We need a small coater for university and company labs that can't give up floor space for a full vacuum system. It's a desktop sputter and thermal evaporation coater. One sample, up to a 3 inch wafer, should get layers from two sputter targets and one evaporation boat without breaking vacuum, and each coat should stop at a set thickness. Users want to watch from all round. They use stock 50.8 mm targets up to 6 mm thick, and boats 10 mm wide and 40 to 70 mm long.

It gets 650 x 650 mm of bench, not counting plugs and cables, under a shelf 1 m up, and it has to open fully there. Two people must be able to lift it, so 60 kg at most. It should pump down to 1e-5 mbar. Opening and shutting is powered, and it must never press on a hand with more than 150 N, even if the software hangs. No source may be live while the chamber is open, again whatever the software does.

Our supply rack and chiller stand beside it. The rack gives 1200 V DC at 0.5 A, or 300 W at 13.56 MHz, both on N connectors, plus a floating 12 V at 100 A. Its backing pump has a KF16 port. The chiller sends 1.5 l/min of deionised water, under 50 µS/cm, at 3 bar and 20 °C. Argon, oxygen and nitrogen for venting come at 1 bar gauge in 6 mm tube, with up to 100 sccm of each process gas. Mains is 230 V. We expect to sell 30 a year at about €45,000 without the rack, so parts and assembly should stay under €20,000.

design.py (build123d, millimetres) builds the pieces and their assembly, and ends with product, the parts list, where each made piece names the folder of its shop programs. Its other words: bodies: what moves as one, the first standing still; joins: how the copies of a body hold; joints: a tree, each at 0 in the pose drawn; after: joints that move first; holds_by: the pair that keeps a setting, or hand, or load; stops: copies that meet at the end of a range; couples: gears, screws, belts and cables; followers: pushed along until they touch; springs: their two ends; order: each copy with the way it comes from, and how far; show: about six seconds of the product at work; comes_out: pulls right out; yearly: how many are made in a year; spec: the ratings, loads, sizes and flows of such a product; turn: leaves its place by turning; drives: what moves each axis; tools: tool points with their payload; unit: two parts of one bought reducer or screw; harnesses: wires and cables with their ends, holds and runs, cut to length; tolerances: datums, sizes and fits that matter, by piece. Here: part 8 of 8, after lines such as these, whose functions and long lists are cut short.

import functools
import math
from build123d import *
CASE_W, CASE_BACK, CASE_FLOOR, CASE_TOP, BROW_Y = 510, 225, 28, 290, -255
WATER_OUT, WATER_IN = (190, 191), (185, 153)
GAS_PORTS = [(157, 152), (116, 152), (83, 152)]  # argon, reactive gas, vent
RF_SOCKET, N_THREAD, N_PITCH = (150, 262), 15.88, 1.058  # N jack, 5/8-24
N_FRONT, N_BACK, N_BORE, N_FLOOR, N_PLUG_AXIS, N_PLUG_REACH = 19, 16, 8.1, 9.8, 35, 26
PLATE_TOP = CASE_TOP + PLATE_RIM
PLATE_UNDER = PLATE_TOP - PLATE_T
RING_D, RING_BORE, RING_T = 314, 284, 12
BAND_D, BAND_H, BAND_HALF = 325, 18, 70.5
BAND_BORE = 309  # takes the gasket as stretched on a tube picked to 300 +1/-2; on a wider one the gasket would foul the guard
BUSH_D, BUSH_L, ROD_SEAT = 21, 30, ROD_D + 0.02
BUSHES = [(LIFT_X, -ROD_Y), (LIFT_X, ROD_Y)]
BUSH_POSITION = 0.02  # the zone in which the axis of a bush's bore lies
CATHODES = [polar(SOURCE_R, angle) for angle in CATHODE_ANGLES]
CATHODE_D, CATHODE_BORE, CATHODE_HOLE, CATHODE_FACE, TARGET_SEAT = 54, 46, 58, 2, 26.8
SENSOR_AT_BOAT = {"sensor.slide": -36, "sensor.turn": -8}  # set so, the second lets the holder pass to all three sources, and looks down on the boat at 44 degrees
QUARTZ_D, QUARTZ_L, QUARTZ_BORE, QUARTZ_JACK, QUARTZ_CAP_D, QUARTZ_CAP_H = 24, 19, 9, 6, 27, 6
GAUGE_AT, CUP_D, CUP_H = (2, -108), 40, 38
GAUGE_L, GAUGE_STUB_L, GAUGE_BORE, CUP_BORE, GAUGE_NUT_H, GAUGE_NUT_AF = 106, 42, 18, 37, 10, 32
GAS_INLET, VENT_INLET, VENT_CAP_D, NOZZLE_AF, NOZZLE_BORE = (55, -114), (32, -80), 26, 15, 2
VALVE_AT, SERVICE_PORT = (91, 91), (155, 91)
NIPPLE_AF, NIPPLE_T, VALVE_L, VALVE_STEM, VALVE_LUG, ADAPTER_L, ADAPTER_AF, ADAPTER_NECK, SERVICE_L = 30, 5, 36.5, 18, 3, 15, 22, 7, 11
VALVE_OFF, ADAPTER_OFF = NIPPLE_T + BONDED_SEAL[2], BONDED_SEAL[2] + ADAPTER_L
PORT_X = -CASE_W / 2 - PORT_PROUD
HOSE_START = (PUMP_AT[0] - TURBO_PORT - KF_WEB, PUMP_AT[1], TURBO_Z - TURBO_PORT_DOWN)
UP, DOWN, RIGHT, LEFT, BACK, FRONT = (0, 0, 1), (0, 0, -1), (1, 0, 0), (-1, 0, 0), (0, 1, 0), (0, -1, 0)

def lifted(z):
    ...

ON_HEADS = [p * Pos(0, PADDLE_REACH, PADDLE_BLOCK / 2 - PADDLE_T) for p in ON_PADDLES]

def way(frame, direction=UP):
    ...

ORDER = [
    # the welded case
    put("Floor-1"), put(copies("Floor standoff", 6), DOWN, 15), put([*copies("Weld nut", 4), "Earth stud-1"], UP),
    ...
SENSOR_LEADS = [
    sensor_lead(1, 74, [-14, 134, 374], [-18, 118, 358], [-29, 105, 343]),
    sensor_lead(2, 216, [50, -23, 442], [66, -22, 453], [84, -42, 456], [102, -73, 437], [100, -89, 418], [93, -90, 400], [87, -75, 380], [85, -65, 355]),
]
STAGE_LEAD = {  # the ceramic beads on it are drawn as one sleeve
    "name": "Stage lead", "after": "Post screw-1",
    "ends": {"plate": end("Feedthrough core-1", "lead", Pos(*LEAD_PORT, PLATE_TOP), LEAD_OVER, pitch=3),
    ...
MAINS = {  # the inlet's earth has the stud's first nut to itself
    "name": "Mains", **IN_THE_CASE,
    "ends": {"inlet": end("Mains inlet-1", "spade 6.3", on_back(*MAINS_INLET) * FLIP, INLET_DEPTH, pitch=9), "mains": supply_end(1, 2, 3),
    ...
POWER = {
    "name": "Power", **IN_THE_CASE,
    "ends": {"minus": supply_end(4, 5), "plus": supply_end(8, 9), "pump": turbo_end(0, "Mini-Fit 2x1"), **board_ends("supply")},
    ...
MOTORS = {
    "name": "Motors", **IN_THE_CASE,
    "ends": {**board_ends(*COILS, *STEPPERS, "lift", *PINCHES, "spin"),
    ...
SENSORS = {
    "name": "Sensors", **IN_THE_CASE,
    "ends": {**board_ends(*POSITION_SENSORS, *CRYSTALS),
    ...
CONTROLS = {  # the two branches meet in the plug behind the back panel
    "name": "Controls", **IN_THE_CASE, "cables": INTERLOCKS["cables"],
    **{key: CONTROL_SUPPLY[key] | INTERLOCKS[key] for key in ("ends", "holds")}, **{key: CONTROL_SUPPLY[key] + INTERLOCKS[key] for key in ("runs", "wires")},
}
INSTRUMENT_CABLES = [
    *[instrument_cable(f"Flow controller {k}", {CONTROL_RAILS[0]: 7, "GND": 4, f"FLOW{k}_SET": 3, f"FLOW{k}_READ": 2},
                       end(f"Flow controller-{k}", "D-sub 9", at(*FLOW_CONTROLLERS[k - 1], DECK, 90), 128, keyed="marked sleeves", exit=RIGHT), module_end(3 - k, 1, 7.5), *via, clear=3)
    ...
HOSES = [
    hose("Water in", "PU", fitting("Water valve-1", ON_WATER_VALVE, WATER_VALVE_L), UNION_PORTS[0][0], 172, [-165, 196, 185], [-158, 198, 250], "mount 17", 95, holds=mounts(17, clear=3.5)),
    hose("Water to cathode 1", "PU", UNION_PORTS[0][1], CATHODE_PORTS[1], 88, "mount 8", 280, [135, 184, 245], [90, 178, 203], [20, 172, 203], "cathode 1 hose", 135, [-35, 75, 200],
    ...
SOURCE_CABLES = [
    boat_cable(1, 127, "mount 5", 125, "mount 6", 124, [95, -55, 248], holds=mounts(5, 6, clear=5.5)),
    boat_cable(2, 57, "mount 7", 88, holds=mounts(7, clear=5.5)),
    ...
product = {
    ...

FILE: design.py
    # Supplies
    #   mains 230 V 1.2 A: fused and switched inlet, to the power supply; earth to the weld stud on the floor, through the welded case to the weld stud under its top,
    #   and by wire from there to the base plate and the back panel; the studs, and the lands under the toothed washers of both earth screws and both water ports,
    #   are masked from the powder; the cooling water is earthed at the base plate, by the two unions and the first electrode
    #   24 V 8.8 A: power supply, to the turbo pump, the drive board (fuse 4 A) and the rail terminals (fuse 2 A), 2 x AWG16 each;
    #   7 A at most at one time, as the lift is barred while the pump runs up
    #   cathodes, 1200 V 0.5 A or 300 W at 13.56 MHz: the rack, by coax through the two N sockets to the N jacks in the covers
    #   boat, 12 V 100 A: a floating output of the rack, by 35 mm2 cable through the two terminal bolts; earthed at the first electrode
    # Loads, each with its drive and cable
    #   turbo pump 24 V 4.6 A: its own drive, 4 x 0.14 mm2 screened to the controller
    #   lift motor 24 V 1 A: bridge on the drive board, behind relay 1, which the controller opens once the vacuum has seated the ring; 6 x AWG24 with its encoder;
    #   a pinch switch lies in each of its leads, 3 x AWG24: one breaks the downward current when the screw has risen 2.3 mm, on a hand or on the seal,
    #   the other the upward current when it has sunk as far, on a hand or on the head block; each brakes the motor, and a diode lets it back off
    #   three steppers 1.2 A a phase: drivers on the drive board, 4 x AWG24 each
    #   spin motor 12 V 0.05 A: bridge on the drive board, 2 x AWG24 and the stage lead
    #   argon and vent valves 24 V 0.2 A, fan 24 V 0.1 A: transistors on the drive board, 2 x AWG24 each
    #   reactive gas and water valves 24 V 0.2 A: outputs of the controller, 2 x AWG24 each; the water is shut between runs, and when none comes back through the flow switch
    #   pump fan 24 V 0.1 A: the accessory socket of the pump's drive, its own lead
    #   two flow controllers 24 V 0.17 A: analogue modules, 4 x 0.14 mm2 screened
    #   the rack's DC, RF and boat supplies, each with its own set value, reading (0 to 10 V) and on line: analogue modules and controller, 12 x AWG24 to the rack socket
    #   the backing pump's contactor in the rack: an output of the controller, 2 x AWG24 to the rack socket
    #   touch panel 24 V 0.25 A: rail terminals, 2 x 0.5 mm2; network cable to the controller, USB cable to the socket in the fascia
    # Inputs
    #   three home sensors and the closed sensor: drive board, 3 x 0.14 mm2 each; the board also sees both pinch switches in the lift motor's leads
    #   the drive board takes its orders and reports by Modbus: the controller's RS-485 port, 3 x 0.14 mm2 screened, terminated at both ends
    #   vacuum gauge (3 x 0.14 mm2 screened) and water thermistor (2 x AWG24): analogue modules; the flow switch's second contact (2 x AWG24): controller
    #   two crystals: oscillators on the drive board, coax and the sensor leads
    #   interlock: the vacuum switch, relay 2 (chamber closed and under 200 mTorr) and the flow switch in series enable the rack, through the rack socket;
    #   the foreline is always open to the chamber, so with air in the chamber no source is live, whatever the controller does
    "harnesses": [*HOSES, *SOURCE_CABLES, MAINS, POWER, MOTORS, SENSORS, CONTROLS, *INSTRUMENT_CABLES, STAGE_LEAD, *SENSOR_LEADS],
    "order": ORDER,
    "tolerances": {  # each guide bush passes through ring and band: both bores of a piece are sized with the boring head in one set-up
        name: {"general": "ISO 2768-mK", "datums": [[-(BAND_D + BAND_BORE) / 4, 0, seam], *[[*p, height / 2] for p in BUSHES]],
               "features": [{"at": [*p, height / 2], "d": BUSH_D, "size": "H7", "position": BUSH_POSITION, "ra": 0.8} for p in BUSHES]}
        for name, seam, height in (("Lift ring", RING_T, RING_T), ("Lift band", 0, BAND_H))},
    "show": [
        {"move": {"lift": 250}, "seconds": 1.5},
        {"move": SENSOR_AT_BOAT, "seconds": 0.5},
        {"move": {"lift": 0}, "seconds": 1.5},
        {"move": {"valve": 90, "shutter 1": 61, "source select": 72}, "seconds": 0.8},
        {"move": {"shutter 1": 0, "spin": 180, "turbo": 1440, "fan": 720, "pump fan": 720}, "seconds": 1},
        {"move": {"source select": -8, "shutter 1": 61, "shutter 2": 84, "spin": 360, "turbo": 2880, "fan": 1440, "pump fan": 1440}, "seconds": 1},
        {"move": {"source select": -77, "shutter 2": 0, "spin": 540, "turbo": 4320, "fan": 2160, "pump fan": 2160}, "seconds": 1},
    ],
    "spec": {
        "grams": 46000,
        "volts": 230, "watts": 200, "mbar": 1e-5, "rpm": 12, "meets": ["Ar plasma", "O2 plasma"],
        "vacuum": ["Base plate-1", "Lift ring-1", "Glass-1", "Lid-1", "Manifold-1"],
        "flows": [
            {"of": "air", "bar": 1, "in": list(HOSE_START), "out": [PORT_X - VALVE_OFF - VALVE_L - ADAPTER_OFF + 5, *VALVE_AT],
             "open": {"valve": 90}, "shut": {"valve": 0}, "bore": 8},
            {"of": "water", "bar": 3, "in": [-CASE_W / 2 - 30, *WATER_IN], "out": [-CASE_W / 2 - 5, *WATER_OUT], "bore": 4},
            *[{"of": gas, "bar": 1, "in": [-CASE_W / 2 - 5, *port], "out": [*inlet, PLATE_TOP], "bore": NOZZLE_BORE}
              for gas, port, inlet in zip(("argon", "oxygen", "nitrogen"), GAS_PORTS, (GAS_INLET, GAS_INLET, VENT_INLET))],
        ],
        "mates": [
            ["KF16 adapter-1", "KF16 flange", [PORT_X - VALVE_OFF - VALVE_L - ADAPTER_OFF, *VALVE_AT], LEFT],
            ["KF25 adapter-1", "KF25 flange", [PORT_X - SERVICE_L, *SERVICE_PORT], LEFT],
            ["Gauge stub-1", "KF25 flange", [*GAUGE_AT, PLATE_UNDER - GAUGE_STUB_L], DOWN],
            ["Cathode socket-1", "N jack", [CASE_W / 2 + N_FRONT, *RF_SOCKET], RIGHT],
            *[[f"Cathode body-{k}", "gun seat 50.8", [*c, PLATE_TOP + TARGET_SEAT], UP] for k, c in enumerate(CATHODES, 1)],
            *[[f"Sensor cap-{k}", "crystal seat", list((p * lifted(-QUARTZ_L - 1)).position), way(p)] for k, p in enumerate(ON_HEADS, 1)],
        ],
    },
}
